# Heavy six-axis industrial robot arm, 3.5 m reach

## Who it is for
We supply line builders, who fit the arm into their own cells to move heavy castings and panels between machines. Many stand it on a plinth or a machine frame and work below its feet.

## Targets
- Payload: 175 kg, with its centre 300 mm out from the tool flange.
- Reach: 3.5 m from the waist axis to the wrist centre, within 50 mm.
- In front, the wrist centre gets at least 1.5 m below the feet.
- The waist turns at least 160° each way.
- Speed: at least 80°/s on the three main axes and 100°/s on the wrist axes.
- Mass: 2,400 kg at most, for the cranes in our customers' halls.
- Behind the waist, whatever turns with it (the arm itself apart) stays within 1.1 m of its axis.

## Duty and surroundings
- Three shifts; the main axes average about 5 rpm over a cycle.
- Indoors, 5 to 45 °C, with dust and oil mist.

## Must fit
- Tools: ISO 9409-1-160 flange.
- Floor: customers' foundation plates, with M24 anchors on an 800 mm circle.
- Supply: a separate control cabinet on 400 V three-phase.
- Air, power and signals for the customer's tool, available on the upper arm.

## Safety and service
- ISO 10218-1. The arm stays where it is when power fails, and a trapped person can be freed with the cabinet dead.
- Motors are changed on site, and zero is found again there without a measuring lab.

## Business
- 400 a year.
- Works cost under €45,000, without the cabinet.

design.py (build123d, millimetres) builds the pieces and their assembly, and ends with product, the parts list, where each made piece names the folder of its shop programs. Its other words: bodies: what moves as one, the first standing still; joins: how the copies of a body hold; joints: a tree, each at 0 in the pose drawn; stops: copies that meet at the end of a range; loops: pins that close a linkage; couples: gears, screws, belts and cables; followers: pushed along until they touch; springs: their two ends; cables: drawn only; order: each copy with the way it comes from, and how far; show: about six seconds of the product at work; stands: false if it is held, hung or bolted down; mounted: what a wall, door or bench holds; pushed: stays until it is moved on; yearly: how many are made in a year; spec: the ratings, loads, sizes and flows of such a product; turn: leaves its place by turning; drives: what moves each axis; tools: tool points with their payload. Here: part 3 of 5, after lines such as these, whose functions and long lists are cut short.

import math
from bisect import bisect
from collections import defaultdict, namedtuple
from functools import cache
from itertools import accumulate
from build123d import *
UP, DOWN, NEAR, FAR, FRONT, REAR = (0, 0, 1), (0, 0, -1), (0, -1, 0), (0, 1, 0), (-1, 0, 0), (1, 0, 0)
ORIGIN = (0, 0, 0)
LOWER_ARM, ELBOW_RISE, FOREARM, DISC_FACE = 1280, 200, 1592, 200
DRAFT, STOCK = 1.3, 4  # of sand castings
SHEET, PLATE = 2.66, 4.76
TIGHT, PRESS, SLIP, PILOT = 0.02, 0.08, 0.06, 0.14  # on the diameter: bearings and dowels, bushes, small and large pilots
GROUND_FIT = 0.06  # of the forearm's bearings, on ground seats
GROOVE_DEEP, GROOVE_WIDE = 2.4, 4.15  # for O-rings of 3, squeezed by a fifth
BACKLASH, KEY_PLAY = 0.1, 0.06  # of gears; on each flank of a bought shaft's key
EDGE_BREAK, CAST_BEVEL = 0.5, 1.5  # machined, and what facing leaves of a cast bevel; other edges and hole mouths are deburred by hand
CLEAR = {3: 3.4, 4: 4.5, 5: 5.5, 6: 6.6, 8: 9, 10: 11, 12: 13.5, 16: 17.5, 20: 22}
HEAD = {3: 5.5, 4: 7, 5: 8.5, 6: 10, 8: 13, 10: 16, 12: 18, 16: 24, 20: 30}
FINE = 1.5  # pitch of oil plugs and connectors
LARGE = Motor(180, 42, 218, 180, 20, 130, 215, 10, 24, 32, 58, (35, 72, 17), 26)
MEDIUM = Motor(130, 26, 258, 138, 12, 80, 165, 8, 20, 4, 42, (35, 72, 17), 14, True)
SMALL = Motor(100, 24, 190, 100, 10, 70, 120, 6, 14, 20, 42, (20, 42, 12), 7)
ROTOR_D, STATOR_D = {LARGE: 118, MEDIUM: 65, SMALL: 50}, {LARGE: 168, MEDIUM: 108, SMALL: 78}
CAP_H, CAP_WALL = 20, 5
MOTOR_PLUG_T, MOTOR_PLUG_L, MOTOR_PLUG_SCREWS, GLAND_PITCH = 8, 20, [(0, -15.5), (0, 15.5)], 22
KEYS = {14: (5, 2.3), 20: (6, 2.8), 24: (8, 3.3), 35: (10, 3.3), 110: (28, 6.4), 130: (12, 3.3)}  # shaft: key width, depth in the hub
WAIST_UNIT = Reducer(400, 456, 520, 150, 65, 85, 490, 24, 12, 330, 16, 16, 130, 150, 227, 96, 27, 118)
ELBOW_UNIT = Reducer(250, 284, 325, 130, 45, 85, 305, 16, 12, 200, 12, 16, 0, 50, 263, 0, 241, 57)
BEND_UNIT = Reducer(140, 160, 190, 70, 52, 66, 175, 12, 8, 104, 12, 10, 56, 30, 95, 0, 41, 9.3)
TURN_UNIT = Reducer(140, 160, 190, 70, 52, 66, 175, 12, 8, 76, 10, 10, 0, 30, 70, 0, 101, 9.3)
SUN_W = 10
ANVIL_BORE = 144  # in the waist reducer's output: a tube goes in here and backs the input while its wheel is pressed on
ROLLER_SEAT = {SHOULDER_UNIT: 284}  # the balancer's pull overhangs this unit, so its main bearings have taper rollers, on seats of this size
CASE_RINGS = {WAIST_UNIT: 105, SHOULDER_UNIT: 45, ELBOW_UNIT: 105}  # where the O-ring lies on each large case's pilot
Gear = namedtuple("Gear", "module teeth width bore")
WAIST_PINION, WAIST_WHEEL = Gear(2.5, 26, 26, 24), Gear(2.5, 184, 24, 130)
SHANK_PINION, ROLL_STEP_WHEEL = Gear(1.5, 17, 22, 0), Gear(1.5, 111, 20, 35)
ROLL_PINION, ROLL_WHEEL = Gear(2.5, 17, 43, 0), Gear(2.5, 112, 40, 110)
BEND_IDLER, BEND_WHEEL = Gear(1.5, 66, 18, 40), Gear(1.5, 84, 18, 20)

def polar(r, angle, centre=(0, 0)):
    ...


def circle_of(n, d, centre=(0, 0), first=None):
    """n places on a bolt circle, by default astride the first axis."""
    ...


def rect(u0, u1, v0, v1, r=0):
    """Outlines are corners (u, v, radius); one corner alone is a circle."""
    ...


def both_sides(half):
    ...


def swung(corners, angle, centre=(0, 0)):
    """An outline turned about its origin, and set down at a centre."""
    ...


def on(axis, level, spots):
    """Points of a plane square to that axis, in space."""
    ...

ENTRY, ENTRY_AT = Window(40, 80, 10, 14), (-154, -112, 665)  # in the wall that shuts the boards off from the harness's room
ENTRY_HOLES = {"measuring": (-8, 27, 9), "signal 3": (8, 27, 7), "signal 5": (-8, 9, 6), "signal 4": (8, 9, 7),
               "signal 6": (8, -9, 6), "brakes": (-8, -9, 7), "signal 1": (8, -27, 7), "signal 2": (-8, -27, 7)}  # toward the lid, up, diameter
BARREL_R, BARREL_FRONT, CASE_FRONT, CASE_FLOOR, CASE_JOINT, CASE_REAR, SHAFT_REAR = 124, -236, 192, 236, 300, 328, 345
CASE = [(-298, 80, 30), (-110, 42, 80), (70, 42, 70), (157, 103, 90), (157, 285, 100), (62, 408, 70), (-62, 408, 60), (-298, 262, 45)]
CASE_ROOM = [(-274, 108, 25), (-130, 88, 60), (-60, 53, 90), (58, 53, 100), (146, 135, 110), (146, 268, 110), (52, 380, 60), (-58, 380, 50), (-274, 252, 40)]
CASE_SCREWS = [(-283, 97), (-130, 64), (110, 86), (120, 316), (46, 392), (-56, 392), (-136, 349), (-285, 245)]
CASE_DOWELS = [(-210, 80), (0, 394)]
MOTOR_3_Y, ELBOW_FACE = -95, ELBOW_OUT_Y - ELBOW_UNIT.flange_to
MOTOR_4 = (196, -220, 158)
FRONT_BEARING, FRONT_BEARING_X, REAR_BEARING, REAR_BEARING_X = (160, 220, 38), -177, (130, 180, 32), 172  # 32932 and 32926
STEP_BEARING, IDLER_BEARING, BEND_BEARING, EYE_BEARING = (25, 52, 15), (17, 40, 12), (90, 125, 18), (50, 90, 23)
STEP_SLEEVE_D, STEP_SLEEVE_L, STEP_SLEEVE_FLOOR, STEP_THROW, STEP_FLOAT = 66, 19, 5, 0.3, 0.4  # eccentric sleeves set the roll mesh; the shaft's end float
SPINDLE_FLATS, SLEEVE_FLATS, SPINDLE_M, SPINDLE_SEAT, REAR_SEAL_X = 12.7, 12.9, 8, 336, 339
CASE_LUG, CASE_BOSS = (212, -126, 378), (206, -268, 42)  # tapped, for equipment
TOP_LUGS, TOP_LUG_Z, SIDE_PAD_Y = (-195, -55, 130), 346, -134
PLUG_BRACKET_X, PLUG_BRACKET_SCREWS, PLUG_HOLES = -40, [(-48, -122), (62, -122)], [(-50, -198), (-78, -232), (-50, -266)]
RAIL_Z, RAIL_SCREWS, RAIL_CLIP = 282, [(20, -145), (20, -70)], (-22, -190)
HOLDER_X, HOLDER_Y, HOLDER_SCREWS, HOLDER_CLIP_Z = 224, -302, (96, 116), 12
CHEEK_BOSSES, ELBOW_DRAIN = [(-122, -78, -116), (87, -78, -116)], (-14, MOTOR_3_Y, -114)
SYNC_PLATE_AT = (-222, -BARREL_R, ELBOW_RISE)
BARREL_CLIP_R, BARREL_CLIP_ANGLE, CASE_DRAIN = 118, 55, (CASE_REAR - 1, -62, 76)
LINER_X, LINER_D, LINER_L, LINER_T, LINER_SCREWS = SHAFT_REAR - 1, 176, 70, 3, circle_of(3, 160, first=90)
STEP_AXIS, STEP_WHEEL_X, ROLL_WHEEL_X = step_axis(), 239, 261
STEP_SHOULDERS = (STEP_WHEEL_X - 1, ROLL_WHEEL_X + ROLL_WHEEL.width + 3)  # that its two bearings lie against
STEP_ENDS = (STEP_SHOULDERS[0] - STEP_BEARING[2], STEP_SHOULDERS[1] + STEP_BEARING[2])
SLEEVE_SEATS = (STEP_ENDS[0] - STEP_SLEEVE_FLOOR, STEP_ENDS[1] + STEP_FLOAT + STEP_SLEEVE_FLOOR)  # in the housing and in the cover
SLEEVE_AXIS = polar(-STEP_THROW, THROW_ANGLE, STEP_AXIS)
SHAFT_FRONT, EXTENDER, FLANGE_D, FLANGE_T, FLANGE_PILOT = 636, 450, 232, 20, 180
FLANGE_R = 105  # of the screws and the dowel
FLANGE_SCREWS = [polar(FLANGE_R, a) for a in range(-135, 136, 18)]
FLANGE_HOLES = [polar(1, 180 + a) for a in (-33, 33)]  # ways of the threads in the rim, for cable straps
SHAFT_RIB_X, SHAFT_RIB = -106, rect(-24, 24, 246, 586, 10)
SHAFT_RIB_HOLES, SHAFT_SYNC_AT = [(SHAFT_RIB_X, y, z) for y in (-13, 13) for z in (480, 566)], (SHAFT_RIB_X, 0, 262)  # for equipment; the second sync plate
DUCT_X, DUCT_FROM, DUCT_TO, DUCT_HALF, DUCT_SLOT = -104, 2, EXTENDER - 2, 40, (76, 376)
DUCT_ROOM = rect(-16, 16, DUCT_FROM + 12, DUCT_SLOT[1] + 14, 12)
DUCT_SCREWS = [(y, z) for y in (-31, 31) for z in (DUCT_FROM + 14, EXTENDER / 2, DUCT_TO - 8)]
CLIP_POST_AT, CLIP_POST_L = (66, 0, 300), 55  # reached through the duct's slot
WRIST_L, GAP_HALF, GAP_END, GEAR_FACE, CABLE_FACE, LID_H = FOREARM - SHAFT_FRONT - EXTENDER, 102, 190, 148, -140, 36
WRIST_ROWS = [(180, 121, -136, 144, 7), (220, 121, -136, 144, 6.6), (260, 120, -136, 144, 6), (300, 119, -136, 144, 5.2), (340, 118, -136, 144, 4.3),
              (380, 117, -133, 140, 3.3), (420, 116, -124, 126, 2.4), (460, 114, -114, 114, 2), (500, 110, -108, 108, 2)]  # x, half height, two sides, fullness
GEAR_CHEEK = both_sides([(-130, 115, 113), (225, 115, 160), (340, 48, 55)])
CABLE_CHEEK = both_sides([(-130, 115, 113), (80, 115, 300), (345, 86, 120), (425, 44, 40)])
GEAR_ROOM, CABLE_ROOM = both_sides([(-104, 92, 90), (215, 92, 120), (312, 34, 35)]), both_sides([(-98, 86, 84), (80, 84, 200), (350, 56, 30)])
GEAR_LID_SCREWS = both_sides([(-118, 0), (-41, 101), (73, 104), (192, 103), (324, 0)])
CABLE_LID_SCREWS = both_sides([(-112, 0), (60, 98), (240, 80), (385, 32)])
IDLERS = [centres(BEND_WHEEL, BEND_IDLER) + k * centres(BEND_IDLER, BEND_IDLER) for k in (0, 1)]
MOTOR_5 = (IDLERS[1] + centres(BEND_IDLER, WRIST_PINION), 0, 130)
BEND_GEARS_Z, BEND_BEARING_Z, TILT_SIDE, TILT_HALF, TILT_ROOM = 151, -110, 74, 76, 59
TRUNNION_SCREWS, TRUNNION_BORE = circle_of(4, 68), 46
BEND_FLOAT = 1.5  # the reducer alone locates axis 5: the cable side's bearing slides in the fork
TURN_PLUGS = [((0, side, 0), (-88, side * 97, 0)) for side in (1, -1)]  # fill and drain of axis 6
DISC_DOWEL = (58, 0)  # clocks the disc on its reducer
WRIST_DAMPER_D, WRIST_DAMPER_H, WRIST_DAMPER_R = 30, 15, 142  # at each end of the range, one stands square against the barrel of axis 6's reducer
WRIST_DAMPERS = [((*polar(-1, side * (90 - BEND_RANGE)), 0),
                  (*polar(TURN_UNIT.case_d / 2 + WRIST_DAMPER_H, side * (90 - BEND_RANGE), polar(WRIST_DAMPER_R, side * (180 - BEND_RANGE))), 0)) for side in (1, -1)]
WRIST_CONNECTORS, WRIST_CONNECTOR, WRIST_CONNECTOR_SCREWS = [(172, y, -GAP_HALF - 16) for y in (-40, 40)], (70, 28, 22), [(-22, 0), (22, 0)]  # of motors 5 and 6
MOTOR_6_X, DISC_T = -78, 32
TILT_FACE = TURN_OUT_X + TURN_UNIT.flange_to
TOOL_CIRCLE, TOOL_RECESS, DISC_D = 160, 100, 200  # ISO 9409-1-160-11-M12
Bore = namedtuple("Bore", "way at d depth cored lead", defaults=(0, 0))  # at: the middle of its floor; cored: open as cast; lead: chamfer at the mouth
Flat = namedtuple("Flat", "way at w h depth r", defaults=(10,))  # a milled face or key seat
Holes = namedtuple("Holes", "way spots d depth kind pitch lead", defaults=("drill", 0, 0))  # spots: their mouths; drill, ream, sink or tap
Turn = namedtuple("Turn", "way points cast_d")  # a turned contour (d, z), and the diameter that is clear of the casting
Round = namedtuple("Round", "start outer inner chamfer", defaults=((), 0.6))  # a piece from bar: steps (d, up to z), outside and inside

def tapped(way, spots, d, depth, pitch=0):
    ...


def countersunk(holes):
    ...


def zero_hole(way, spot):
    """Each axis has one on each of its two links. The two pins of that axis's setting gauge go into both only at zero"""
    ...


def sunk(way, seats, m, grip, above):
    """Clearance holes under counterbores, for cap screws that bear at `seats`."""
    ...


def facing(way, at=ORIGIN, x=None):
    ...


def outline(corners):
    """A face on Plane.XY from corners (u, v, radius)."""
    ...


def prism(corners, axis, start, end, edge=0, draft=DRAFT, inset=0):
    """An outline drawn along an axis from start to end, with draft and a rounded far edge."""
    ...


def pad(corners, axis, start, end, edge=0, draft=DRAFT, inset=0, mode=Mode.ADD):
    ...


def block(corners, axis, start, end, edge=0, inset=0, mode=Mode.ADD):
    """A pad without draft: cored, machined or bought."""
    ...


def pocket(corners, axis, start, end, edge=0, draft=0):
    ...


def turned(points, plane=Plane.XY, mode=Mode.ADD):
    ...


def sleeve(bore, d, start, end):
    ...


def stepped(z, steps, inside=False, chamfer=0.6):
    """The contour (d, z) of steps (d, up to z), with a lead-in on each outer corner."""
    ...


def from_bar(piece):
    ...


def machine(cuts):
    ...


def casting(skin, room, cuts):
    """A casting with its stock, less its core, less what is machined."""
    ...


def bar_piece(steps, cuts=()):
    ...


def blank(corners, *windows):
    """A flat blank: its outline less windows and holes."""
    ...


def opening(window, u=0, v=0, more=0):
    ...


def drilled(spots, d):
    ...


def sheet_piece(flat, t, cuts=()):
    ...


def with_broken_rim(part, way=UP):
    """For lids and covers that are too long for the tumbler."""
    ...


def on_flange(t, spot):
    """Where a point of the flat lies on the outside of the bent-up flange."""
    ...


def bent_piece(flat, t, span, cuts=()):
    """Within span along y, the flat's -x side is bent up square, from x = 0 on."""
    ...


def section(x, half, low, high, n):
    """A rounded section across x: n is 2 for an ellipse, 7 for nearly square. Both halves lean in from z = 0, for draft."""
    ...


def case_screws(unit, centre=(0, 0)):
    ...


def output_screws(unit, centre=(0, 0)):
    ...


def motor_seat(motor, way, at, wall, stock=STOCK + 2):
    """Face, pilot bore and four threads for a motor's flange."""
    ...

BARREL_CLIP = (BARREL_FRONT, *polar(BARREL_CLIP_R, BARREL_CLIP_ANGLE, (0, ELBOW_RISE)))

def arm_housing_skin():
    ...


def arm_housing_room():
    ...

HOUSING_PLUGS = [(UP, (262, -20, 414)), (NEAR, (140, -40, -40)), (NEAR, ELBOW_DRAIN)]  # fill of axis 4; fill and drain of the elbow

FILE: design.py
ARM_HOUSING_CUTS = [
    Bore(FAR, (0, ELBOW_FACE, 0), 338, 10, ELBOW_UNIT.case_d - 2 * STOCK),
    Bore(FAR, (0, ELBOW_FACE - 47, 0), ELBOW_UNIT.case_d, 47, ELBOW_UNIT.case_d - 2 * STOCK, 1),
    tapped(FAR, on("y", ELBOW_FACE, case_screws(ELBOW_UNIT)), 12, 23),
    *motor_seat(LARGE, NEAR, (0, MOTOR_3_Y, 0), 20),
    *[Bore(NEAR, (PLUG_BRACKET_X + x, MOTOR_3_Y, z), 36, STOCK + 1) for x, z in PLUG_BRACKET_SCREWS],
    Flat(NEAR, (-108, SIDE_PAD_Y, 266), 136, 56, STOCK),
    Flat(NEAR, (HOLDER_X, HOLDER_Y, 107), 44, 60, 3),
    tapped(NEAR, [(PLUG_BRACKET_X + x, MOTOR_3_Y, z) for x, z in PLUG_BRACKET_SCREWS], 8, 18),
    tapped(NEAR, [(v, SIDE_PAD_Y, RAIL_Z - u) for u, v in RAIL_SCREWS] + [(HOLDER_X, HOLDER_Y, z) for z in HOLDER_SCREWS], 6, 12),
    tapped(NEAR, [(x, -52, TOP_LUG_Z - 16) for x in TOP_LUGS], 12, 20),
    Flat(REAR, (CASE_JOINT, -70, 225), 470, 380, STOCK + 1),
    Bore(REAR, (REAR_BEARING_X, 0, ELBOW_RISE), REAR_BEARING[1] - GROUND_FIT, CASE_FLOOR - REAR_BEARING_X, REAR_BEARING[1] - 2 * STOCK, 1),
    Bore(REAR, (SLEEVE_SEATS[0], *SLEEVE_AXIS), STEP_SLEEVE_D, CASE_FLOOR - SLEEVE_SEATS[0], 0, 1),
    tapped(REAR, on("x", CASE_JOINT, CASE_SCREWS), 8, 17),
    Holes(REAR, on("x", CASE_JOINT, CASE_DOWELS), 10 - TIGHT, 12, "ream"),
    Bore(FRONT, (BARREL_FRONT, 0, ELBOW_RISE), 2 * BARREL_R + 10, STOCK + 1, FRONT_BEARING[1] - 2 * STOCK),
    Bore(FRONT, (FRONT_BEARING_X, 0, ELBOW_RISE), FRONT_BEARING[1] - GROUND_FIT, FRONT_BEARING_X - BARREL_FRONT, FRONT_BEARING[1] - 2 * STOCK, 1),
    *motor_seat(MEDIUM, FRONT, MOTOR_4, CASE_FLOOR - MOTOR_4[0] + 1),
    Flat(REAR, tuple(Vector(HOUSING_PLUGS[0][1]) + (-21, 0, 11)), 64, 22, 42),
    Bore(*HOUSING_PLUGS[1], 28, 3),
    Bore(NEAR, ELBOW_DRAIN, 36, STOCK + 1),
    *[tapped(way, [p], 16, 38, FINE) for way, p in HOUSING_PLUGS],
    Holes(NEAR, [ELBOW_DRAIN], 12, 72),
    tapped(NEAR, CHEEK_BOSSES, 10, 18),
    tapped(FRONT, [CASE_LUG], 8, 16),
    tapped(NEAR, [CASE_BOSS], 8, 16),
    tapped(FRONT, [BARREL_CLIP], 6, 12),
    Flat(NEAR, SYNC_PLATE_AT, 26, 70, 3),
    zero_hole(NEAR, SYNC_PLATE_AT),
    zero_hole(REAR, (165, 100, 0)),
]


def make_arm_housing():
    return casting(arm_housing_skin(), arm_housing_room(), ARM_HOUSING_CUTS)


def sync_plate_flat():
    """One on the housing and one on the forearm: their notches face each other at zero."""
    return blank(both_sides([(-6, 0, 0.5), (-10, 3, 0), (-10, 15, 2), (10, 15, 2)]), *drilled([(0, 0)], CLEAR[6]))


def make_sync_plate():
    return sheet_piece(sync_plate_flat(), SHEET)


@cache
def gear_case_cover_skin():
    with BuildPart() as skin:
        pad(CASE, "x", CASE_JOINT - 3, CASE_REAR, 16)
        pad([(0, ELBOW_RISE, 112)], "x", CASE_REAR - 5, SHAFT_REAR - 1, 8, 15)
        fillet(skin.edges(Select.NEW), 6)
        pad([(*STEP_AXIS, 42)], "x", CASE_REAR - 2, SPINDLE_SEAT + 2, 3, 15)  # boss behind the rear sleeve
    return skin.part


@cache
def gear_case_cover_room():
    with BuildPart() as room:
        pad(CASE_ROOM, "x", CASE_JOINT - 3, CASE_REAR - 10, 10, 3)
        pocket([(*STEP_AXIS, 46)], "x", CASE_REAR - 5, CASE_JOINT - 3, 0, 3)  # boss for the step shaft's bearing
        pocket([(*CASE_DRAIN[1:], 14)], "x", CASE_REAR - 5, CASE_REAR - 14, 0, 5)
    return room.part


GEAR_CASE_COVER_CUTS = [
    Flat(FRONT, (CASE_JOINT, -70, 225), 470, 380, STOCK),
    Bore(FRONT, (STEP_SHOULDERS[1], *STEP_AXIS), 100, STEP_SHOULDERS[1] - CASE_JOINT),  # the boss stands clear of the roll wheel
    Bore(FRONT, (SLEEVE_SEATS[1], *SLEEVE_AXIS), STEP_SLEEVE_D, SLEEVE_SEATS[1] - STEP_SHOULDERS[1], 0, 1),
    Holes(REAR, [(SPINDLE_SEAT + 2, *SLEEVE_AXIS)], 26, 2, "sink"),
    Holes(REAR, [(SPINDLE_SEAT, *SLEEVE_AXIS)], SPINDLE_M + 0.4, 13),
    Bore(FRONT, (SHAFT_REAR, 0, ELBOW_RISE), 104, SHAFT_REAR - CASE_REAR + 10),
    Bore(FRONT, (REAR_SEAL_X - 14, 0, ELBOW_RISE), 148, 8, 104),  # room for the lock nut
    Bore(FRONT, (REAR_SEAL_X, 0, ELBOW_RISE), 130, 14, 104, 1),
    Holes(FRONT, on("x", CASE_JOINT, CASE_DOWELS), 10 + TIGHT, 14, "ream"),
    *sunk(REAR, on("x", CASE_JOINT + 16, CASE_SCREWS), 8, 16, 13),
    Holes(REAR, [(CASE_REAR, *CASE_DRAIN[1:])], 24, 1, "sink"),
    tapped(REAR, [CASE_DRAIN], 16, 17, FINE),
    tapped(REAR, [(LINER_X, y, ELBOW_RISE + z) for y, z in LINER_SCREWS], 5, 13),
]


def make_gear_case_cover():
    return casting(gear_case_cover_skin(), gear_case_cover_room(), GEAR_CASE_COVER_CUTS)


def make_cable_liner():
    """A bell mouth that stands still in the forearm's bore and keeps the wrist's leads off its turning edge"""
    with BuildPart() as piece:
        turned([(55, -LINER_L), (61, -LINER_L), (64, LINER_T, 3), (106, LINER_T), (112, 0), (LINER_D, 0), (LINER_D, LINER_T), (115, LINER_T), (109, 2 * LINER_T), (58, 2 * LINER_T, 6)])
        machine([Holes(UP, on("z", LINER_T, LINER_SCREWS), CLEAR[5], LINER_T + 1)])
    return piece.part


PLUG_BRACKET_SPAN = (-305, -168)
PLUG_BRACKET_CUTS = [tapped(FRONT, [on_flange(PLATE, p) for p in PLUG_HOLES], 20, 9, FINE)]


def plug_bracket_flat():
    low, high = PLUG_BRACKET_SPAN
    return blank([(-68, -104, 6), (-68, -140, 6), (6, -140, 3), (6, high, 0), (-104, high, 8), (-104, low, 8), (22, low, 4), (22, -185, 20), (78, -155, 12), (78, -104, 8),
                  (40, -104, 4), (40, -128, 8), (12, -128, 8), (12, -104, 4)], *drilled(PLUG_BRACKET_SCREWS, CLEAR[8]))


def make_plug_bracket():
    return bent_piece(plug_bracket_flat(), PLATE, PLUG_BRACKET_SPAN, PLUG_BRACKET_CUTS)


RAIL_SPAN = (-205, -50)


def cable_rail_flat():
    low, high = RAIL_SPAN
    return blank([(-34, low, 4), (14, low, 2), (14, -165, 4), (36, -165, 4), (36, high, 4), (-34, high, 4)], *drilled([*RAIL_SCREWS, RAIL_CLIP], CLEAR[6]))


def make_cable_rail():
    return bent_piece(cable_rail_flat(), SHEET, RAIL_SPAN)


def cable_holder_flat():
    return blank(rect(-13, 13, -30, 128, 5), *drilled([(0, z) for z in (*HOLDER_SCREWS, HOLDER_CLIP_Z)], CLEAR[6]))


def make_cable_holder():
    return sheet_piece(cable_holder_flat(), PLATE)


# ================================================================ forearm
def front_flange(z):
    """As cast: the flange whose face lies at z."""
    return [(186, z - FLANGE_T - 22, 10), (FLANGE_D + 2 * STOCK, z - FLANGE_T - 2), (FLANGE_D + 2 * STOCK, z + STOCK), (190, z + STOCK), (188, z + 8), (0, z + 8)]


def flange_chamfer(d, z):
    """The chamfer on a flange's rear edge, carried on past its rim."""
    return [(d - 2 * EDGE_BREAK, z), (d + 2, z + EDGE_BREAK + 1)]


def front_flange_cuts(z):
    return [Bore(UP, (0, 0, z + 5), FLANGE_D + 18, STOCK, 150),
            Turn(UP, stepped(z - FLANGE_T - 8, [(FLANGE_D, z), (FLANGE_PILOT - PILOT, z + 5)], chamfer=1)[:0:-1], FLANGE_D + 10),
            Turn(DOWN, [(190, z - FLANGE_T - 24), (190, z - FLANGE_T), *flange_chamfer(FLANGE_D, z - FLANGE_T)], FLANGE_D + 10),
            Holes(UP, on("z", z, FLANGE_SCREWS), CLEAR[12], FLANGE_T + 1),
            Holes(UP, [(FLANGE_R, 0, z)], 10 + TIGHT, 14, "ream")]


@cache
def forearm_shaft_skin():
    with BuildPart() as skin:
        turned([(0, -SHAFT_REAR - 3), (108, -SHAFT_REAR - 3), (119, -295), (138, -232), (138, 135, 30), (168, 168), (168, 203), (190, 213), (199, 240), (198, 400, 500),
                *front_flange(SHAFT_FRONT)], Plane.XY.rotated((0, 0, 90)))
        pad(SHAFT_RIB, "x", -86, SHAFT_RIB_X, 3, 5)
    return skin.part


@cache
def forearm_shaft_room():
    with BuildPart() as room:
        turned([(0, -SHAFT_REAR - 20), (70, -SHAFT_REAR - 20), (70, -240, 30), (104, -160, 30), (104, 170, 40), (168, 270, 40), (156, SHAFT_FRONT + 30), (0, SHAFT_FRONT + 30)],
               Plane.XY.rotated((0, 0, 90)))
        block(rect(-15, 15, 292, 422, 14), "x", 50, 110)  # outlet for tool cables
    return room.part


ROLL_KEY, STEP_KEY, PINION_KEY = (28, 16, 39), (10, 8, 18), (6, 6, 28)  # DIN 6885; they back up the shrink fits, which carry the torque: the roll wheel's holds 2500 N m
SHAFT_THREADS = [(105, -323, -ROLL_WHEEL_X - ROLL_WHEEL.width + 4), (125, -228, -REAR_BEARING_X - REAR_BEARING[2] + 4)]  # for the lock nuts
SHAFT_SEATS = [(100, -SHAFT_REAR, SHAFT_THREADS[0][1]), (ROLL_WHEEL.bore, SHAFT_THREADS[0][2], -ROLL_WHEEL_X), (REAR_BEARING[0] + GROUND_FIT, SHAFT_THREADS[1][2], -160),
               (FRONT_BEARING[0] + GROUND_FIT, 156, FRONT_BEARING[2] - FRONT_BEARING_X), (180, FRONT_BEARING[2] - FRONT_BEARING_X, 240)]  # ground: d, from, to


def shaft_journals(stock=0):
    rear_seal, wheel, rear, front, front_seal = [(d + stock, end) for d, _, end in SHAFT_SEATS]
    steps = [rear_seal, SHAFT_THREADS[0][::2], wheel, (120, SHAFT_THREADS[1][1]), SHAFT_THREADS[1][::2], rear, (144, -159)]
    return [Turn(DOWN, stepped(-SHAFT_REAR, steps, chamfer=1)[:-4], 144), Turn(DOWN, stepped(SHAFT_SEATS[3][1], [front, front_seal, (204, 241)], chamfer=1)[:-4], 204)]

FOREARM_SHAFT_CUTS = [
    Bore(DOWN, (0, 0, -SHAFT_REAR), 116, STOCK, 66),
    *shaft_journals(),
    *front_flange_cuts(SHAFT_FRONT),
    tapped(FRONT, SHAFT_RIB_HOLES, 8, 14),
    zero_hole(FRONT, SHAFT_SYNC_AT),
    Flat(REAR, (ROLL_WHEEL.bore / 2 - 10, 0, -ROLL_WHEEL_X - ROLL_WHEEL.width / 2), ROLL_KEY[0], ROLL_KEY[2] + 14, 16, 7),
]


def make_forearm_shaft():
    return casting(forearm_shaft_skin(), forearm_shaft_room(), FOREARM_SHAFT_CUTS)


@cache
def extender_skin():
    with BuildPart() as skin:
        turned([(0, -STOCK), (FLANGE_D + 2, -STOCK), (FLANGE_D + 2, 34, 8), (180, 50, 14), (188, 150, 600), (188, 300, 600), *front_flange(EXTENDER)], Plane.XY.rotated((0, 0, 90)))
        pad(rect(-DUCT_HALF - 4, DUCT_HALF + 4, 20, DUCT_SLOT[1] + 24, 12), "x", -60, DUCT_X - 3, 10)
        pocket(rect(-70, 70, -20, EXTENDER + 20), "x", DUCT_X - 3, -FLANGE_D)  # the duct's cover runs over both flanges
    return skin.part


@cache
def extender_room():
    with BuildPart() as room:
        turned(sleeve(0, 158, -30, EXTENDER + 30), Plane.XY.rotated((0, 0, 90)))
        block(rect(-20, 20, *DUCT_SLOT, 18), "x", -50, DUCT_X - 15)  # the harness is laid in through this slot
        pocket([(*CLIP_POST_AT[1:], 13)], "x", 82, CLIP_POST_AT[0], draft=10)
    return room.part


EXTENDER_CUTS = [
    Bore(DOWN, ORIGIN, FLANGE_D + 8, STOCK + 1, 154),
    Turn(DOWN, flange_chamfer(FLANGE_D + 2, 0), FLANGE_D + 8),
    Bore(DOWN, (0, 0, 6), FLANGE_PILOT, 6, 154, 1),
    *front_flange_cuts(EXTENDER),
    tapped(DOWN, on("z", 0, FLANGE_SCREWS), 12, 23),
    Holes(DOWN, [(FLANGE_R, 0, 0)], 10 - TIGHT, 12, "ream"),
    Flat(FRONT, (DUCT_X, 0, (DUCT_FROM + DUCT_TO) / 2), 2 * DUCT_HALF + 40, EXTENDER + 24, STOCK),
    tapped(FRONT, [CLIP_POST_AT], 6, 12),
    tapped(FRONT, on("x", DUCT_X, DUCT_SCREWS), 6, 13),
    *[tapped((u, v, 0), [(u * (FLANGE_D / 2 + 1), v * (FLANGE_D / 2 + 1), 14)], 6, 10) for u, v in FLANGE_HOLES],
]


def make_extender():
    return casting(extender_skin(), extender_room(), EXTENDER_CUTS)


@cache
def duct_cover_skin():
    with BuildPart() as skin:
        pad(rect(-DUCT_HALF, DUCT_HALF, DUCT_FROM, DUCT_TO, 8), "z", -2, 7, 2, 2)
        pad(rect(-23, 23, DUCT_FROM + 4, DUCT_TO - 4, 16), "z", 4, 17, 8, 12)
    return skin.part


def duct_cover_room():
    return prism(DUCT_ROOM, "z", -2, 11, 5, 12)


DUCT_COVER_CUTS = [Flat(DOWN, (0, (DUCT_FROM + DUCT_TO) / 2, 0), 2 * DUCT_HALF + 10, DUCT_TO - DUCT_FROM + 10, 3), *sunk(UP, on("z", 6, DUCT_SCREWS), 6, 6, 1)]


def make_duct_cover():
    return casting(duct_cover_skin(), duct_cover_room(), DUCT_COVER_CUTS)


# ================================================================ wrist
@cache
def wrist_fork_skin():
    with BuildPart() as skin:
        add(Solid.make_loft([section(*row) for row in WRIST_ROWS]))
        turned([(0, 425), (205, 425), (FLANGE_D + 2, 450, 20), (FLANGE_D + 2, WRIST_L + STOCK), (0, WRIST_L + STOCK)], facing(REAR, x=(0, 0.6, -0.8)))
        pad(GEAR_CHEEK, "z", GAP_HALF - 10, GEAR_FACE + STOCK)
        pad(CABLE_CHEEK, "z", 10 - GAP_HALF, CABLE_FACE - STOCK)
        pad(rect(400, WRIST_L - 3, -26, 26, 10), "z", -95, -128, 8, 8)  # the duct runs on into the cable cover
        pocket(rect(-200, GAP_END, -GAP_HALF, GAP_HALF, 14), "y", -150, 150)
        for way, p in WRIST_DAMPERS:
            turned([(0, -60), (WRIST_DAMPER_D + 14, -60), (WRIST_DAMPER_D + 2, 0, 1), (0, 0)], facing(way, p))
            fillet(skin.edges(Select.NEW), 5)
    return skin.part


@cache
def wrist_fork_room():
    with BuildPart() as room:
        for end in (MOTOR_5[2] - 18, -108):
            block(both_sides([(GAP_END + 14, 102, 25), (320, 100, 60), (400, 60, 35)]), "z", 0, end, 22)
        block(rect(MOTOR_5[0] - 53, MOTOR_5[0] + 78, -62, 62, 16), "z", CABLE_FACE - 20, MOTOR_5[2] - STOCK)  # motor 5 goes in from the cable side
        block(rect(MOTOR_5[0] - 66, MOTOR_5[0], -62, 62, 16), "z", CABLE_FACE - 20, 0)
        block(rect(80, 230, -62, 62, 16), "z", CABLE_FACE - 20, -GAP_HALF - 16, 8)  # the cables to motor 6 lie here
        turned(sleeve(0, 164, 330, WRIST_L + 20), facing(REAR, x=(0, 0.6, -0.8)))
        block([(*MOTOR_5[:2], SMALL.spigot / 2 - STOCK)], "z", 100, GEAR_FACE + 20)
        block([(0, 0, BEND_UNIT.case_d / 2 - STOCK)], "z", 90, GEAR_FACE + 20)
        block([(0, 0, 53)], "z", -90, CABLE_FACE - 20)
    return room.part


BEND_SEAT = TILT_SIDE + BEND_UNIT.flange_from
WRIST_FORK_CUTS = [
    Flat(UP, (105, 0, GEAR_FACE), 490, 244, STOCK + 1),
    Bore(UP, (0, 0, BEND_SEAT), BEND_UNIT.flange_d + 2, GEAR_FACE - BEND_SEAT, BEND_UNIT.case_d - 2 * STOCK),
    Bore(UP, (0, 0, GAP_HALF - 1), BEND_UNIT.case_d, BEND_SEAT - GAP_HALF + 1, BEND_UNIT.case_d - 2 * STOCK, 1),
    tapped(UP, on("z", BEND_SEAT, case_screws(BEND_UNIT)), 8, 14),
    Holes(UP, [(x, 0, GEAR_FACE) for x in IDLERS], IDLER_BEARING[0], 8, "sink"),
    tapped(UP, [(x, 0, GEAR_FACE - 8) for x in IDLERS], 8, 14),
    tapped(UP, on("z", GEAR_FACE, GEAR_LID_SCREWS), 6, 13),
    Flat(DOWN, (151, 0, CABLE_FACE), 582, 244, STOCK + 1),
    Bore(DOWN, (0, 0, 1 - GAP_HALF), 114, 1 - GAP_HALF - CABLE_FACE, 106),
    Bore(DOWN, (0, 0, BEND_BEARING_Z + BEND_FLOAT), BEND_BEARING[1] + TIGHT, BEND_BEARING_Z + BEND_FLOAT - CABLE_FACE, 114, 1),
    *motor_seat(SMALL, DOWN, MOTOR_5, 8),
    tapped(DOWN, on("z", CABLE_FACE, CABLE_LID_SCREWS), 6, 13),
    Bore(REAR, (WRIST_L, 0, 0), FLANGE_D + 8, STOCK + 1, 164),
    Bore(REAR, (WRIST_L - 6, 0, 0), FLANGE_PILOT, 6, 164, 1),
    tapped(REAR, [(WRIST_L, y, z) for z, y in FLANGE_SCREWS], 12, 23),
    Holes(REAR, [(WRIST_L, 0, FLANGE_R)], 10 - TIGHT, 12, "ream"),
    *[tapped(way, [p], 8, 16) for way, p in WRIST_DAMPERS],
    tapped(DOWN, [(x + u, y, z) for x, y, z in WRIST_CONNECTORS for u, _ in WRIST_CONNECTOR_SCREWS], 4, 10),
    *[tapped((0, v, u), [(WRIST_L - 14, v * (FLANGE_D / 2 + 1), u * (FLANGE_D / 2 + 1))], 6, 10) for u, v in FLANGE_HOLES],
    zero_hole(FAR, (0, 115, -120)),
]


def make_wrist_fork():
    return casting(wrist_fork_skin(), wrist_fork_room(), WRIST_FORK_CUTS)


def wrist_gear_cover_skin():
    return prism(GEAR_CHEEK, "z", -3, LID_H, 18, 3)


WRIST_PLUG = (243, 0, LID_H - 1)


def wrist_gear_cover_room():
    with BuildPart() as room:
        pad(GEAR_ROOM, "z", -3, LID_H - 8, 10, 3)
        pocket([(*WRIST_PLUG[:2], 15)], "z", LID_H - 7, LID_H - 12.5, draft=5)  # boss for the oil plug
    return room.part


WRIST_GEAR_COVER_CUTS = [Flat(DOWN, (105, 0, 0), 490, 244, STOCK), *sunk(UP, on("z", 14, GEAR_LID_SCREWS), 6, 14, LID_H - 14),
                         Holes(UP, [(*WRIST_PLUG[:2], LID_H)], 28, 1, "sink"), tapped(UP, [WRIST_PLUG], 16, 15, FINE)]


def make_wrist_gear_cover():
    return with_broken_rim(casting(wrist_gear_cover_skin(), wrist_gear_cover_room(), WRIST_GEAR_COVER_CUTS), DOWN)


def cover_tail(top):
    """The cable cover slopes down toward the forearm."""
    return prism([(260, top + 2, 0), (440, top - 16, 0), (440, top + 2, 0)], "y", -130, 130, draft=0)


def wrist_cable_cover_skin():
    return prism(CABLE_CHEEK, "z", -3, LID_H - 4, 24, 10) - cover_tail(LID_H - 4)


def wrist_cable_cover_room():
    return prism(CABLE_ROOM, "z", -3, LID_H - 12, 12, 10) - cover_tail(LID_H - 12)


WRIST_CABLE_COVER_CUTS = [Flat(DOWN, (151, 0, 0), 582, 244, STOCK), *sunk(UP, on("z", 14, CABLE_LID_SCREWS), 6, 14, LID_H - 18)]


def make_wrist_cable_cover():
    return with_broken_rim(casting(wrist_cable_cover_skin(), wrist_cable_cover_room(), WRIST_CABLE_COVER_CUTS), DOWN)


@cache
def tilt_housing_skin():
    with BuildPart() as skin:
        for side in (1, -1):
            pad(rect(-96, TILT_HALF, -TILT_HALF - 3, TILT_HALF + 3, 18), "y", 0, side * TILT_HALF, 15)
            pad([(-50, -42, 38), (TILT_HALF - 18, -42, 14), (TILT_HALF - 18, 42, 14), (-50, 42, 38)], "y", side * (TILT_HALF - 5), side * (TILT_HALF + 12), 7, 8)
            pad([(TURN_PLUGS[0][1][0], 0, 15)], "y", side * 60, side * (DISC_D / 2), 0, 2)  # boss for an oil plug
        turned([(0, TILT_FACE - STOCK), (DISC_D - 2, TILT_FACE - STOCK), (DISC_D - 2, TILT_FACE + 16, 3), (150, TILT_FACE + 21), (0, TILT_FACE + 21)], facing(REAR, x=UP))
    return skin.part


@cache
def tilt_housing_room():
    with BuildPart() as room:
        block(rect(-TILT_ROOM - 3, TILT_ROOM + 3, -TILT_ROOM - 1, TILT_ROOM + 1, 12), "x", TILT_HALF + 20, MOTOR_6_X + STOCK, 3)
        block([(0, 0, SMALL.spigot / 2 - STOCK)], "x", TILT_FACE - 20, 0)
    return room.part


TILT_HOUSING_CUTS = [
    Bore(FRONT, (TILT_FACE, 0, 0), DISC_D + 4, STOCK + 1, SMALL.spigot - 2 * STOCK),
    Bore(FRONT, (TILT_FACE + 6, 0, 0), TURN_UNIT.case_d, 6, SMALL.spigot - 2 * STOCK, 1),
    tapped(FRONT, on("x", TILT_FACE, case_screws(TURN_UNIT)), 8, 13),
    *motor_seat(SMALL, REAR, (MOTOR_6_X, 0, 0), MOTOR_6_X - TILT_FACE - 5),
    Bore(UP, (0, 0, TILT_SIDE + 3), BEND_UNIT.case_d + 2, 4),
    Bore(UP, (0, 0, TILT_SIDE), BEND_UNIT.out_d, 3, 0, 0.5),
    tapped(UP, on("z", TILT_SIDE, output_screws(BEND_UNIT)), 10, 18),
    Bore(DOWN, (0, 0, -TILT_SIDE - 3), BEND_BEARING[0] + 10, 4),
    Bore(DOWN, (0, 0, -TILT_SIDE), BEND_BEARING[0] - 2, 3, 0, 0.5),
    Bore(DOWN, (0, 0, -TILT_ROOM), TRUNNION_BORE, TILT_SIDE - TILT_ROOM),
    Flat(DOWN, (TILT_HALF + 4, 0, -TILT_ROOM), 28, 68, 21),  # room for the plug of motor 6
    tapped(DOWN, on("z", -TILT_SIDE, TRUNNION_SCREWS), 8, 18),
    *[cut for way, p in TURN_PLUGS for cut in (Bore(way, p, 30, STOCK), tapped(way, [p], 16, 13, FINE), Holes(way, [p], 8, 64))],
    zero_hole(FAR, (0, TILT_HALF, -54)),
    zero_hole((0, *polar(1, 30)), (TILT_FACE + 8, *polar(DISC_D / 2 - 1, 30))),
]


def make_tilt_housing():
    return casting(tilt_housing_skin(), tilt_housing_room(), TILT_HOUSING_CUTS)


TRUNNION = Round(0, [(BEND_BEARING[0] - 2 - SLIP, 30), (BEND_BEARING[0] + TIGHT, BEND_BEARING[2] - BEND_BEARING_Z - TILT_SIDE), (99, 60)], [(TRUNNION_BORE, 60)], 1)
TRUNNION_CUTS = sunk(UP, on("z", 47, TRUNNION_SCREWS), 8, 47, 13)


def make_trunnion():
    return bar_piece(TRUNNION, TRUNNION_CUTS)


TOOL_DISC = Round(-4, [(182, DISC_T - 14), (DISC_D, DISC_T)], [(TURN_UNIT.out_d, 0), (30, DISC_T - 8), (TOOL_RECESS, DISC_T)], 1)
TOOL_HOLES = circle_of(12, TOOL_CIRCLE, first=0)
DISC_COUNTERBORES, DISC_SCREW_HOLES = sunk(UP, on("z", 12, output_screws(TURN_UNIT)), 10, 12, 12)
TOOL_DISC_CUTS = [countersunk(DISC_COUNTERBORES), DISC_SCREW_HOLES, countersunk(tapped(UP, on("z", DISC_T, TOOL_HOLES[1:]), 12, 20)),
                  countersunk(Holes(UP, on("z", DISC_T, TOOL_HOLES[:1]), 12, 16, "ream")), Holes(DOWN, on("z", 0, [DISC_DOWEL]), 10 + TIGHT, 14, "ream"),
                  zero_hole((*polar(1, -30), 0), (*polar(DISC_D / 2, -30), DISC_T - 7))]


def make_tool_disc():
    return bar_piece(TOOL_DISC, TOOL_DISC_CUTS)


# ================================================================ gears
def toothed(gear):
    """The outline of a spur gear of 20 degrees, with a tooth on +x."""
    m, n, angle = gear.module, gear.teeth, math.radians(20)
    pitch = m * n / 2
    base, root, tip = pitch * math.cos(angle), pitch - 1.25 * m, pitch + m
    start = max(base, root)

    def flank(k, side, r):
        rolled = math.acos(min(base / r, 1))
        half = (math.pi * m / 2 - BACKLASH) / (2 * pitch) + math.tan(angle) - angle - math.tan(rolled) + rolled
        return polar(r, 360 * k / n + side * math.degrees(half))

    edges = []
    for k in range(n):
        for side in (-1, 1):
            edges.append(Edge.make_three_point_arc(*[flank(k, side, r) for r in (start, (start + tip) / 2, tip)]))
            if root < start:
                edges.append(Edge.make_line(flank(k, side, root), flank(k, side, start)))
        edges += [Edge.make_line(flank(k, -1, tip), flank(k, 1, tip)), Edge.make_line(flank(k, 1, root), flank(k + 1, -1, root))]
    return Face(Wire(edges))


def keyway(d, play=0):
    w, depth = KEYS[d]
    return rect(0, d / 2 + depth - 5 * play, play - w / 2, w / 2 - play)


def gear_bore(gear):
    """Idlers take a bearing against a shoulder; the others are shrunk onto a keyed seat, by 0.12% of it and 0.09 at most."""
    shrink = min(round(0.0012 * gear.bore, 2), 0.09)
    return [(gear.bore - 5, 3), (gear.bore - TIGHT, gear.width)] if gear == BEND_IDLER else [(gear.bore - shrink, gear.width)]


def tip_d(gear):
    return gear.module * (gear.teeth + 2)


def make_gear(gear, cuts=()):
    with BuildPart() as piece:
        extrude(toothed(gear), gear.width, dir=UP)
        turned([(0, 0), *stepped(0, gear_bore(gear), True), (0, gear.width)], mode=Mode.SUBTRACT)
        if gear.bore in KEYS:
            pocket(keyway(gear.bore), "z", 0, gear.width)
        machine(cuts)
    return piece.part


WHEEL_PULLERS = circle_of(3, 200, first=60)
# The reducer's output screws go in and out through the large holes; the threads take a puller
WAIST_WHEEL_CUTS = [Holes(UP, on("z", WAIST_WHEEL.width, output_screws(WAIST_UNIT)), HEAD[WAIST_UNIT.out_m] + 6, WAIST_WHEEL.width + 1),
                    tapped(UP, on("z", WAIST_WHEEL.width, WHEEL_PULLERS), 12, WAIST_WHEEL.width + 4)]

SHANK_TEETH_FROM = -MEDIUM.tip - SHANK_PINION.width
PINION_SHANK = Round(SHANK_TEETH_FROM, [(tip_d(SHANK_PINION), -MEDIUM.tip), (MEDIUM.shaft + TIGHT, -MEDIUM.neck - 2)], chamfer=0.4)
PINION_SHANK_CUTS = [Flat(REAR, (MEDIUM.shaft / 2 - 3.5, 0, -(MEDIUM.tip + MEDIUM.neck) / 2), PINION_KEY[0], PINION_KEY[2], 4, PINION_KEY[0] / 2)]

STEP_TEETH_FROM = STEP_WHEEL_X + ROLL_STEP_WHEEL.width
STEP_SHAFT = Round(STEP_ENDS[0], [(STEP_BEARING[0] + TIGHT, STEP_SHOULDERS[0]), (32, STEP_WHEEL_X), (ROLL_STEP_WHEEL.bore + TIGHT, STEP_TEETH_FROM),
                                  (tip_d(ROLL_PINION), STEP_TEETH_FROM + ROLL_PINION.width), (32, STEP_SHOULDERS[1]), (STEP_BEARING[0] + TIGHT, STEP_ENDS[1])],
                   [(16.5, STEP_ENDS[1])], 0.4)  # hollow, for the setting spindle
STEP_SHAFT_CUTS = [Flat(REAR, (ROLL_STEP_WHEEL.bore / 2 - 5, 0, STEP_WHEEL_X + 10), STEP_KEY[0], STEP_KEY[2], 6, STEP_KEY[0] / 2)]


def make_pinion_shaft(shaft, gear, cuts):
    with BuildPart() as piece:
        from_bar(shaft)
        extrude(toothed(gear), SHAFT_REAR, dir=UP, both=True, mode=Mode.INTERSECT)
        machine(cuts)
    return piece.part


def hexagon(flats):
    return [(*p, 0) for p in circle_of(6, flats / math.cos(math.pi / 6), first=0)]


# Both sleeves sit on one hexagon spindle with their marks in line, so they turn as one and the step shaft stays parallel. With the case shut, the spindle is turned
# from outside until a dial gauge on the forearm shows the play; its sealing nut then clamps the hexagon's shoulder to the cover
STEP_SLEEVE = Round(0, [(STEP_SLEEVE_D - 0.03, STEP_SLEEVE_L)], [(SPINDLE_FLATS, STEP_SLEEVE_FLOOR - 1), (44, STEP_SLEEVE_L)], 0.4)
STEP_SLEEVE_CUTS = [Bore(UP, (STEP_THROW, 0, STEP_SLEEVE_FLOOR), STEP_BEARING[1] - TIGHT, STEP_SLEEVE_L - STEP_SLEEVE_FLOOR, 43, 0.5),
                    Holes(UP, [(29.5, 0, STEP_SLEEVE_L)], 3, 2)]  # marks the throw
SPINDLE_END = SPINDLE_SEAT + 20
SETTING_SPINDLE = Round(SLEEVE_SEATS[0] + 0.4, [(SPINDLE_FLATS + 2, SLEEVE_SEATS[1]), (SPINDLE_M, SPINDLE_END)], chamfer=1)
SETTING_SPINDLE_CUTS = [Holes(REAR, [(SPINDLE_M / 2, 0, SPINDLE_END - 5)], 3, SPINDLE_M + 1)]  # for a tommy bar, which points along the throw


def make_step_sleeve():
    with BuildPart() as piece:
        from_bar(STEP_SLEEVE)
        machine(STEP_SLEEVE_CUTS)
        pocket(hexagon(SLEEVE_FLATS), "z", 0, STEP_SLEEVE_FLOOR)
    return piece.part


def make_setting_spindle():
    with BuildPart() as piece:
        from_bar(SETTING_SPINDLE)
        block(hexagon(SPINDLE_FLATS), "z", SETTING_SPINDLE.start, SPINDLE_END, mode=Mode.INTERSECT)
        machine(SETTING_SPINDLE_CUTS)
    return piece.part


IDLER_STUB = Round(-7, [(IDLER_BEARING[0] - TIGHT, 0), (23, 6), (IDLER_BEARING[0] + 0.01, 17.8)], [(CLEAR[8], 17.8)], 0.4)


def make_idler_stub():
    return bar_piece(IDLER_STUB)


# ================================================================ motors
def octagon(motor, r=4):
    a, b = motor.width / 2, motor.width / 2 - motor.corner
    return both_sides([(-a, b, r), (-b, a, r), (b, a, r), (a, b, r)])


def cap_screws(motor):
    return circle_of(4, math.sqrt(2) * (motor.width - motor.corner) - 15)


def motor_room(motor):
    return motor.width - 22


@cache
def motor_cap_skin(motor):
    with BuildPart() as skin:
        pad(octagon(motor, 8), "z", CAP_H - CAP_WALL, CAP_H, 4, 3)
        pad(octagon(motor, 8), "z", CAP_H - CAP_WALL, -2)
        pocket([(0, 0, motor_room(motor) / 2 - 2)], "z", -2, CAP_H - CAP_WALL, 4, 3)
    return skin.part


def motor_cap_cuts(motor):
    return [Flat(DOWN, ORIGIN, motor.width + 6, motor.width + 6, 3), *sunk(UP, on("z", 12, cap_screws(motor)), 5, 12, CAP_H - 12)]


def make_motor_cap(motor):
    return casting(motor_cap_skin(motor), None, motor_cap_cuts(motor))


def motor_stack(motor):
    """Where the winding begins and ends, and where the rear bearing, the brake and the resolver begin"""
    wall = motor.length - 56 - motor.bearing[2]
    return motor.bearing[2] + 8, wall - 2, wall, motor.length - 56, motor.length - 22


def motor_socket(motor):
    """The face that the motor's plug is screwed to."""
    return facing(FRONT, (-motor.width / 2 - 4, 0, motor.length - 22))


def plug_outline(motor, less=0, half=20):
    w = motor.width / 2 - motor.corner - 2 - less
    return rect(-w, w, -half, half, 4)


def make_motor_plug(motor):
    """A flat hood over a keyed insert, with one gland for the power cable and one for the signal cable."""
    with BuildPart() as piece:
        extrude(blank(plug_outline(motor), *drilled(MOTOR_PLUG_SCREWS, CLEAR[4])), MOTOR_PLUG_T, dir=UP)
        block(plug_outline(motor, 4.2, 10.8), "z", 0, -8)
        for side in (1, -1):
            block([(*p, 0) for p in circle_of(6, 21, (side * GLAND_PITCH / 2, 0))], "z", MOTOR_PLUG_T, MOTOR_PLUG_L)
    return piece.part


def make_motor_housing(motor):
    (d, outer, width), (_, _, wall, brake, _), half = motor.bearing, motor_stack(motor), motor.flange / 2
    with BuildPart() as piece:
        block(rect(-half, half, -half, half, 10), "z", 0, motor.flange_t)
        block(octagon(motor), "z", 0, motor.length)
        block(octagon(motor), "z", brake - 1, brake + 1, mode=Mode.SUBTRACT)  # seam of the end shield
        block(octagon(motor), "z", brake - 1, brake + 1, inset=1)
        from_bar(Round(-5, [(motor.spigot - SLIP, 1)]))
        for spot in circle_of(4, math.sqrt(2) * (motor.width - motor.corner) + 2 * motor.corner - 8):
            pocket([(*spot, motor.corner)], "z", motor.flange_t, brake - 1)  # flutes over the flange's screws
        for side in (1, -1):
            for angle in range(0, 360, 90):  # a groove along both edges of each face
                pocket(swung([(motor.width / 2, side * (motor.width / 2 - motor.corner - 9), 2)], angle), "z", motor.flange_t, brake - 1)
        with Locations(motor_socket(motor).location):
            block(plug_outline(motor), "z", 0, -6)
            pocket(plug_outline(motor, 4, 11), "z", 0, -9)
            for spot in MOTOR_PLUG_SCREWS:
                pocket([(*spot, 2)], "z", 0, -10)
        turned([(0, -5), (d + 1, -5), (d + 1, 6), (outer, 6), (outer, width + 6), (STATOR_D[motor], width + 6), (STATOR_D[motor], wall), (outer, wall), (outer, brake),
                (motor_room(motor), brake), (motor_room(motor), motor.length), (0, motor.length)], mode=Mode.SUBTRACT)
        turned(sleeve(motor.spigot + 9, motor.spigot + 17, 0, GROOVE_DEEP), mode=Mode.SUBTRACT)  # O-ring groove
        for spot in circle_of(4, motor.circle):
            pocket([(*spot, CLEAR[motor.screw] / 2)], "z", 0, motor.flange_t)
        for spot in cap_screws(motor):
            pocket([(*spot, 2.5)], "z", motor.length, motor.length - 12)
    return piece.part


def ring_piece(bore, d, start, end, chamfer=0.5):
    return bar_piece(Round(start, [(d, end)], [(bore, end)], chamfer))


def make_motor_stator(motor):
    return ring_piece(ROTOR_D[motor] + 2, STATOR_D[motor], *motor_stack(motor)[:2], 3)


def make_motor_rotor(motor):
    start, end, *_ = motor_stack(motor)
    with BuildPart() as piece:
        d = motor.bearing[0] - SLIP
        body = [(d, start + 8), (ROTOR_D[motor], end - 8), (d, motor.length - 2)]
        if motor.bored:
            from_bar(Round(-motor.tip, body, [(motor.shaft, -motor.neck), (0, motor.length - 2)]))
            pocket(keyway(motor.shaft), "z", -motor.tip, -motor.neck)
        else:
            from_bar(Round(-motor.tip, [(motor.shaft, -motor.neck), *body]))
            block(keyway(motor.shaft, KEY_PLAY), "z", 2 - motor.tip, -motor.neck - 2)
    return piece.part


def make_motor_bearing(motor):
    return ring_piece(*motor.bearing[:2], 0, motor.bearing[2])


def make_motor_brake(motor):
    *_, brake, resolver = motor_stack(motor)
    d = motor_room(motor) - 10
    return bar_piece(Round(brake, [(d, brake + 5), (d - 12, brake + 10), (d, resolver)], [(motor.bearing[0] + 1, resolver)]))


def make_motor_resolver(motor):
    return ring_piece(motor.bearing[0] + 0.6, motor.bearing[0] + 32, motor_stack(motor)[-1], motor.length - 4)


# ================================================================ reducers
def reducer_stack(unit):
    """The bore for seal and main bearings, their width, and where the case begins."""
    return round(unit.out_d + 0.6 * (unit.case_d - unit.out_d)), round(unit.length / 6), round(unit.length * 0.09)


def make_reducer_case(unit):
    bore, width, start = reducer_stack(unit)
    with BuildPart() as piece:
        from_bar(Round(start, [(unit.case_d - SLIP, unit.flange_from), (unit.flange_d, unit.flange_to), (unit.case_d - SLIP, unit.length)],
                       [(bore, start + 8 + width), (unit.out_d + 0.1, unit.length - width), (bore, unit.length)]))
        machine([Holes(UP, on("z", unit.flange_to, case_screws(unit)), CLEAR[unit.case_m], unit.flange_to - unit.flange_from, "sink")])
        if unit in CASE_RINGS:
            turned(sleeve(unit.case_d - 2 * GROOVE_DEEP, unit.case_d, CASE_RINGS[unit] - GROOVE_WIDE / 2, CASE_RINGS[unit] + GROOVE_WIDE / 2), mode=Mode.SUBTRACT)
    return piece.part


def make_reducer_output(unit):
    """The carrier; its cranks and lobed discs are left undrawn. Its screws pass through it, or go into its face."""
    bore = ANVIL_BORE if unit.bore else 0
    with BuildPart() as piece:
        from_bar(Round(0, [(unit.out_d - SLIP, unit.length)], [(bore, unit.length / 2 - 0.1), (unit.in_d + 10.2, unit.length / 2 + SUN_W + 0.1), (unit.in_d + 0.1, unit.length)], 1))
        if unit in ROLLER_SEAT:
            _, width, start = reducer_stack(unit)
            for z in (start + 8, unit.length - width):
                turned(sleeve(ROLLER_SEAT[unit] - SLIP, unit.out_d, z - SLIP, z + width + SLIP), mode=Mode.SUBTRACT)
        if unit.grip:
            machine(sunk(UP, on("z", unit.grip, output_screws(unit)), unit.out_m, unit.grip, unit.length - unit.grip))
        else:
            machine([Holes(DOWN, on("z", 0, output_screws(unit)), unit.out_m, 30, "sink")])
        if unit == TURN_UNIT:
            machine([Holes(DOWN, on("z", 0, [DISC_DOWEL]), 10 - TIGHT, 12, "sink")])
    return piece.part


def make_reducer_input(unit, driver):
    """The input shaft with its sun gear: a keyed seat for a wheel, or a keyed bore for a motor."""
    sun = (unit.in_d + 10, unit.length / 2 + SUN_W)
    with BuildPart() as piece:
        if isinstance(driver, Gear):
            from_bar(Round(unit.length / 2, [sun, (unit.in_d, unit.in_to - driver.width), (driver.bore, unit.in_to)]))
            block(keyway(driver.bore, KEY_PLAY), "z", unit.in_to - driver.width + 1, unit.in_to - 1)
            if unit.bore:
                pocket([(0, 0, unit.bore / 2)], "z", 0, unit.in_to)
        else:
            floor = unit.in_to - driver.tip + driver.neck - 2
            from_bar(Round(unit.length / 2, [sun, (unit.in_d, unit.in_to)], [(0, floor), (driver.shaft + TIGHT, unit.in_to)]))
            pocket(keyway(driver.shaft), "z", floor, unit.in_to)
    return piece.part


def make_reducer_bearing(unit):
    bore, width, _ = reducer_stack(unit)
    return ring_piece(ROLLER_SEAT.get(unit, unit.out_d), bore, 0, width)


def make_reducer_seal(unit):
    return make_lip_seal(unit.out_d - SLIP, reducer_stack(unit)[0], 7)


# ================================================================ standard parts
def make_lip_seal(shaft, d, width):  # as fitted: free, its coat is 0.3 larger and its lip 1.5 smaller
    wall = (d - shaft) / 4
    with BuildPart() as piece:
        turned([(shaft + wall, 0), (d - 1, 0), (d, 0.5), (d, width - 0.5), (d - 1, width), (d - wall, width), (d - wall, 2), (shaft + 2 * wall, 2), (shaft + wall, width - 1),
                (shaft, width - 1), (shaft, width - 3)])
    return piece.part


def ball_row(size, play=0):
    """The balls as one ring. They are drawn only in axis 5's floating bearing, whose outer ring they alone locate"""
    d, outer, width = size
    return [Solid.make_torus((d + 0.32 * (outer - d)) / 2, width / 6 + play, Plane.XY.offset(width / 2))] * (size == BEND_BEARING)


def guide_rib(size, play=0):
    """An NJ bearing's inner ring has one rib. The rollers, drawn as one with the outer ring, run against it"""
    d, outer, width = size
    return [ring_piece(d, (d + outer) / 2 + 10 * play, 0.8 * width - play, width)] if size == STEP_BEARING else []


def make_inner_ring(size):
    d, outer, width = size
    with BuildPart() as piece:
        add([ring_piece(d, d + 0.32 * (outer - d), 0, width), *ball_row(size), *guide_rib(size)])
    return piece.part


def make_outer_ring(size):
    d, outer, width = size
    with BuildPart() as piece:
        add(ring_piece(d + 0.32 * (outer - d) + 0.5, outer, 0, width))
        for race in ball_row(size, TIGHT) + guide_rib(size, SLIP):
            add(race, mode=Mode.SUBTRACT)
    return piece.part


def make_cap_screw(m, length):
    with BuildPart() as piece:
        turned([(0, -length), (m - 1.2, -length), (m, 0.6 - length), (m, 0), (HEAD[m], 0), (HEAD[m], 0.9 * m), (0.88 * HEAD[m], m), (0, m)])
        pocket([(*p, 0) for p in circle_of(6, 0.95 * m)], "z", m, 0.45 * m)
    return piece.part


def make_button_screw(m, length):
    with BuildPart() as piece:
        turned([(0, -length), (m - 1.2, -length), (m, 0.6 - length), (m, 0), (1.75 * m, 0), (1.75 * m, 0.12 * m), (1.4 * m, 0.36 * m), (0.75 * m, 0.55 * m), (0, 0.55 * m)])
        pocket([(*p, 0) for p in circle_of(6, 0.7 * m)], "z", m, 0.2 * m)
    return piece.part


def make_set_screw(m, length):
    with BuildPart() as piece:
        from_bar(Round(-length, [(m, 0)]))
        pocket([(*p, 0) for p in circle_of(6, 0.58 * m)], "z", 0, -m / 2)
    return piece.part


def make_hexagon(m, flats, height):
    """A nut, or a tapped spacer."""
    return sheet_piece(blank(hexagon(flats), [(0, 0, m / 2)]), height)


def make_lock_nut(d, outer, width):
    with BuildPart() as piece:
        from_bar(Round(0, [(d + 18, 3), (outer, width)], [(d, width)]))
        with PolarLocations(outer / 2, 4):
            Box(10, 12, 3 * width, mode=Mode.SUBTRACT)
    return piece.part


def make_retaining_ring(groove, t):
    """For a bore, as it lies in its groove: widest opposite the gap, with two lugs for the pliers"""
    r = groove / 2
    lugs = [polar(r - 5, side * 17) for side in (1, -1)]
    with BuildPart() as piece:
        extrude(blank([(0, 0, r)], [(1.8, 0, r - 5.8)]), t, dir=UP)
        pocket([(0, 0, 0), *[(*polar(groove, side * 17), 0) for side in (1, -1)]], "z", 0, t)
        for lug in lugs:
            block([(*lug, 4.3)], "z", 0, t)
            pocket([(*lug, 1.5)], "z", 0, t)
    return piece.part


def make_dowel(d, length):
    return bar_piece(Round(0, [(d, length)], chamfer=1))


PIN_LAND, PIN_RELIEF = 1.5, 30  # a diamond pin's two lands, and the angle of its flats: it takes up 0.13 either way along y
PIN_SHANK = 12  # pressed to the floor of its hole; the blind hole over its head keeps it there


def make_diamond_pin(d, length):
    """Its round shank is pressed in with the lands, on x, square to the line from the round dowel or the pilot"""
    rise = math.tan(math.radians(PIN_RELIEF))
    ridge = PIN_LAND / 2 + d / 2 * rise
    with BuildPart() as piece:
        from_bar(Round(0, [(d, PIN_SHANK), (d - 1, PIN_SHANK + 1), (d - TIGHT, length)], chamfer=1))
        with PolarLocations(0, 2):
            pocket([(-ridge / rise, 0, 0), (0, ridge, 0), (ridge / rise, 0, 0), (d, d, 0), (-d, d, 0)], "z", PIN_SHANK, length)
    return piece.part


def make_pull_dowel(d, length):
    return bar_piece(Round(0, [(d, length)], [(0, length - 18), (10, length)], 1))


def make_earth_lug():
    with BuildPart() as piece:
        extrude(blank(rect(-6, 20, -6, 6, 5), [(0, 0, 3.2)]), 1, dir=UP)
        block([(0, 3.4, 3.2)], "x", 12, 24)
    return piece.part


def make_key(size, round_ends=True):
    w, h, length = size
    return sheet_piece(outline(rect(-w / 2, w / 2, -length / 2, length / 2, w / 2 * round_ends)), h)


def make_oil_plug():
    with BuildPart() as piece:
        from_bar(Round(-10.5, [(16, 0), (21, 4.5)]))
        pocket([(*p, 0) for p in circle_of(6, 9.2)], "z", 4.5, -3)
    return piece.part


def make_vent_plug():
    with BuildPart() as piece:
        turned([(0, -8), (15, -8), (16, -7.5), (16, 0), (24, 0), (24, 6, 3), (0, 6)])
        pocket([(*p, 0) for p in circle_of(6, 7)], "z", 6, 2)
    return piece.part


def make_grease_nipple():
    with BuildPart() as piece:
        turned([(0, -6.5), (11, -6.5), (12, -6), (12, 1), (7, 4), (5, 8), (6.5, 10, 1.5), (4, 12), (0, 12)])
        block([(*p, 0) for p in circle_of(6, 16)], "z", 0, 4)
    return piece.part


def make_damper(d, height):
    with BuildPart() as piece:
        turned([(0, -13), (8, -13), (8, 0), (d, 0), (d - 2, height, 5), (0, height)])
    return piece.part


def make_grommet(window, blind=False):
    """A lip on each side of the wall; a blind one is closed on the outside."""
    with BuildPart() as piece:
        block(opening(window), "z", 0, -window.wall)
        block(opening(window, more=3), "z", 0, 3, 1.5)
        block(opening(window, more=3), "z", -window.wall, -window.wall - 3, 2.5)
        pocket(opening(window, more=-2.5), "z", -window.wall - 3, 0 if blind else 3)
    return piece.part

def make_entry_seal():
    """Slit to each hole, so that the leads go in with their plugs on; the slits are left undrawn"""
    with BuildPart() as piece:
        block(opening(ENTRY), "z", 0, -ENTRY.wall)
        block(opening(ENTRY, more=3), "z", 0, 3, 1.5)
        block(opening(ENTRY, more=3), "z", -ENTRY.wall, -ENTRY.wall - 3, 2.5)
        for u, v, d in ENTRY_HOLES.values():
            pocket([(u, v, d / 2)], "z", -ENTRY.wall - 3, 3)
    return piece.part


CLIP_BORE, LEAD_CLIP_BORE, CLIP_T = 44, 14.5, 2  # as fitted: round the trunk, and round the wrist's four leads


def clip_eye(bore):
    return (bore / 2 + 12, 0, bore / 2 + 3.5)


def make_cable_clip(bore):
    """A P-clip: its screw at the origin, the cables along y."""
    reach, _, rise = clip_eye(bore)
    with BuildPart() as piece:
        block(rect(-8, reach, -8, 8), "z", 0, CLIP_T)
        block([(reach, rise, bore / 2 + 3)], "y", -8, 8)
        pocket([(reach, rise, bore / 2)], "y", -8, 8)
        pocket([(0, 0, CLEAR[6] / 2)], "z", 0, CLIP_T)
    return piece.part


def make_clip_post():
    with BuildPart() as piece:
        block(hexagon(10), "z", 0, CLIP_POST_L)
        from_bar(Round(-10, [(6, 1)]))
        pocket([(0, 0, 3)], "z", CLIP_POST_L, CLIP_POST_L - 14)
    return piece.part


CONNECTOR_L, CONNECTOR_TAIL = 125, 32


def make_round_connector():
    return bar_piece(Round(-CONNECTOR_TAIL, [(18, -16), (20, 0), (32, 12), (40, 34), (35, 96), (26, CONNECTOR_L)], chamfer=1.5))


def make_hose_coupling():
    return bar_piece(Round(-CONNECTOR_TAIL, [(17, -16), (20, 0), (27, 14), (20, 50)], [(10, 50)], 1))


def make_rescue_inlet():
    return bar_piece(Round(-CONNECTOR_TAIL, [(18, -16), (20, 0), (28, 24)], chamfer=1.5))
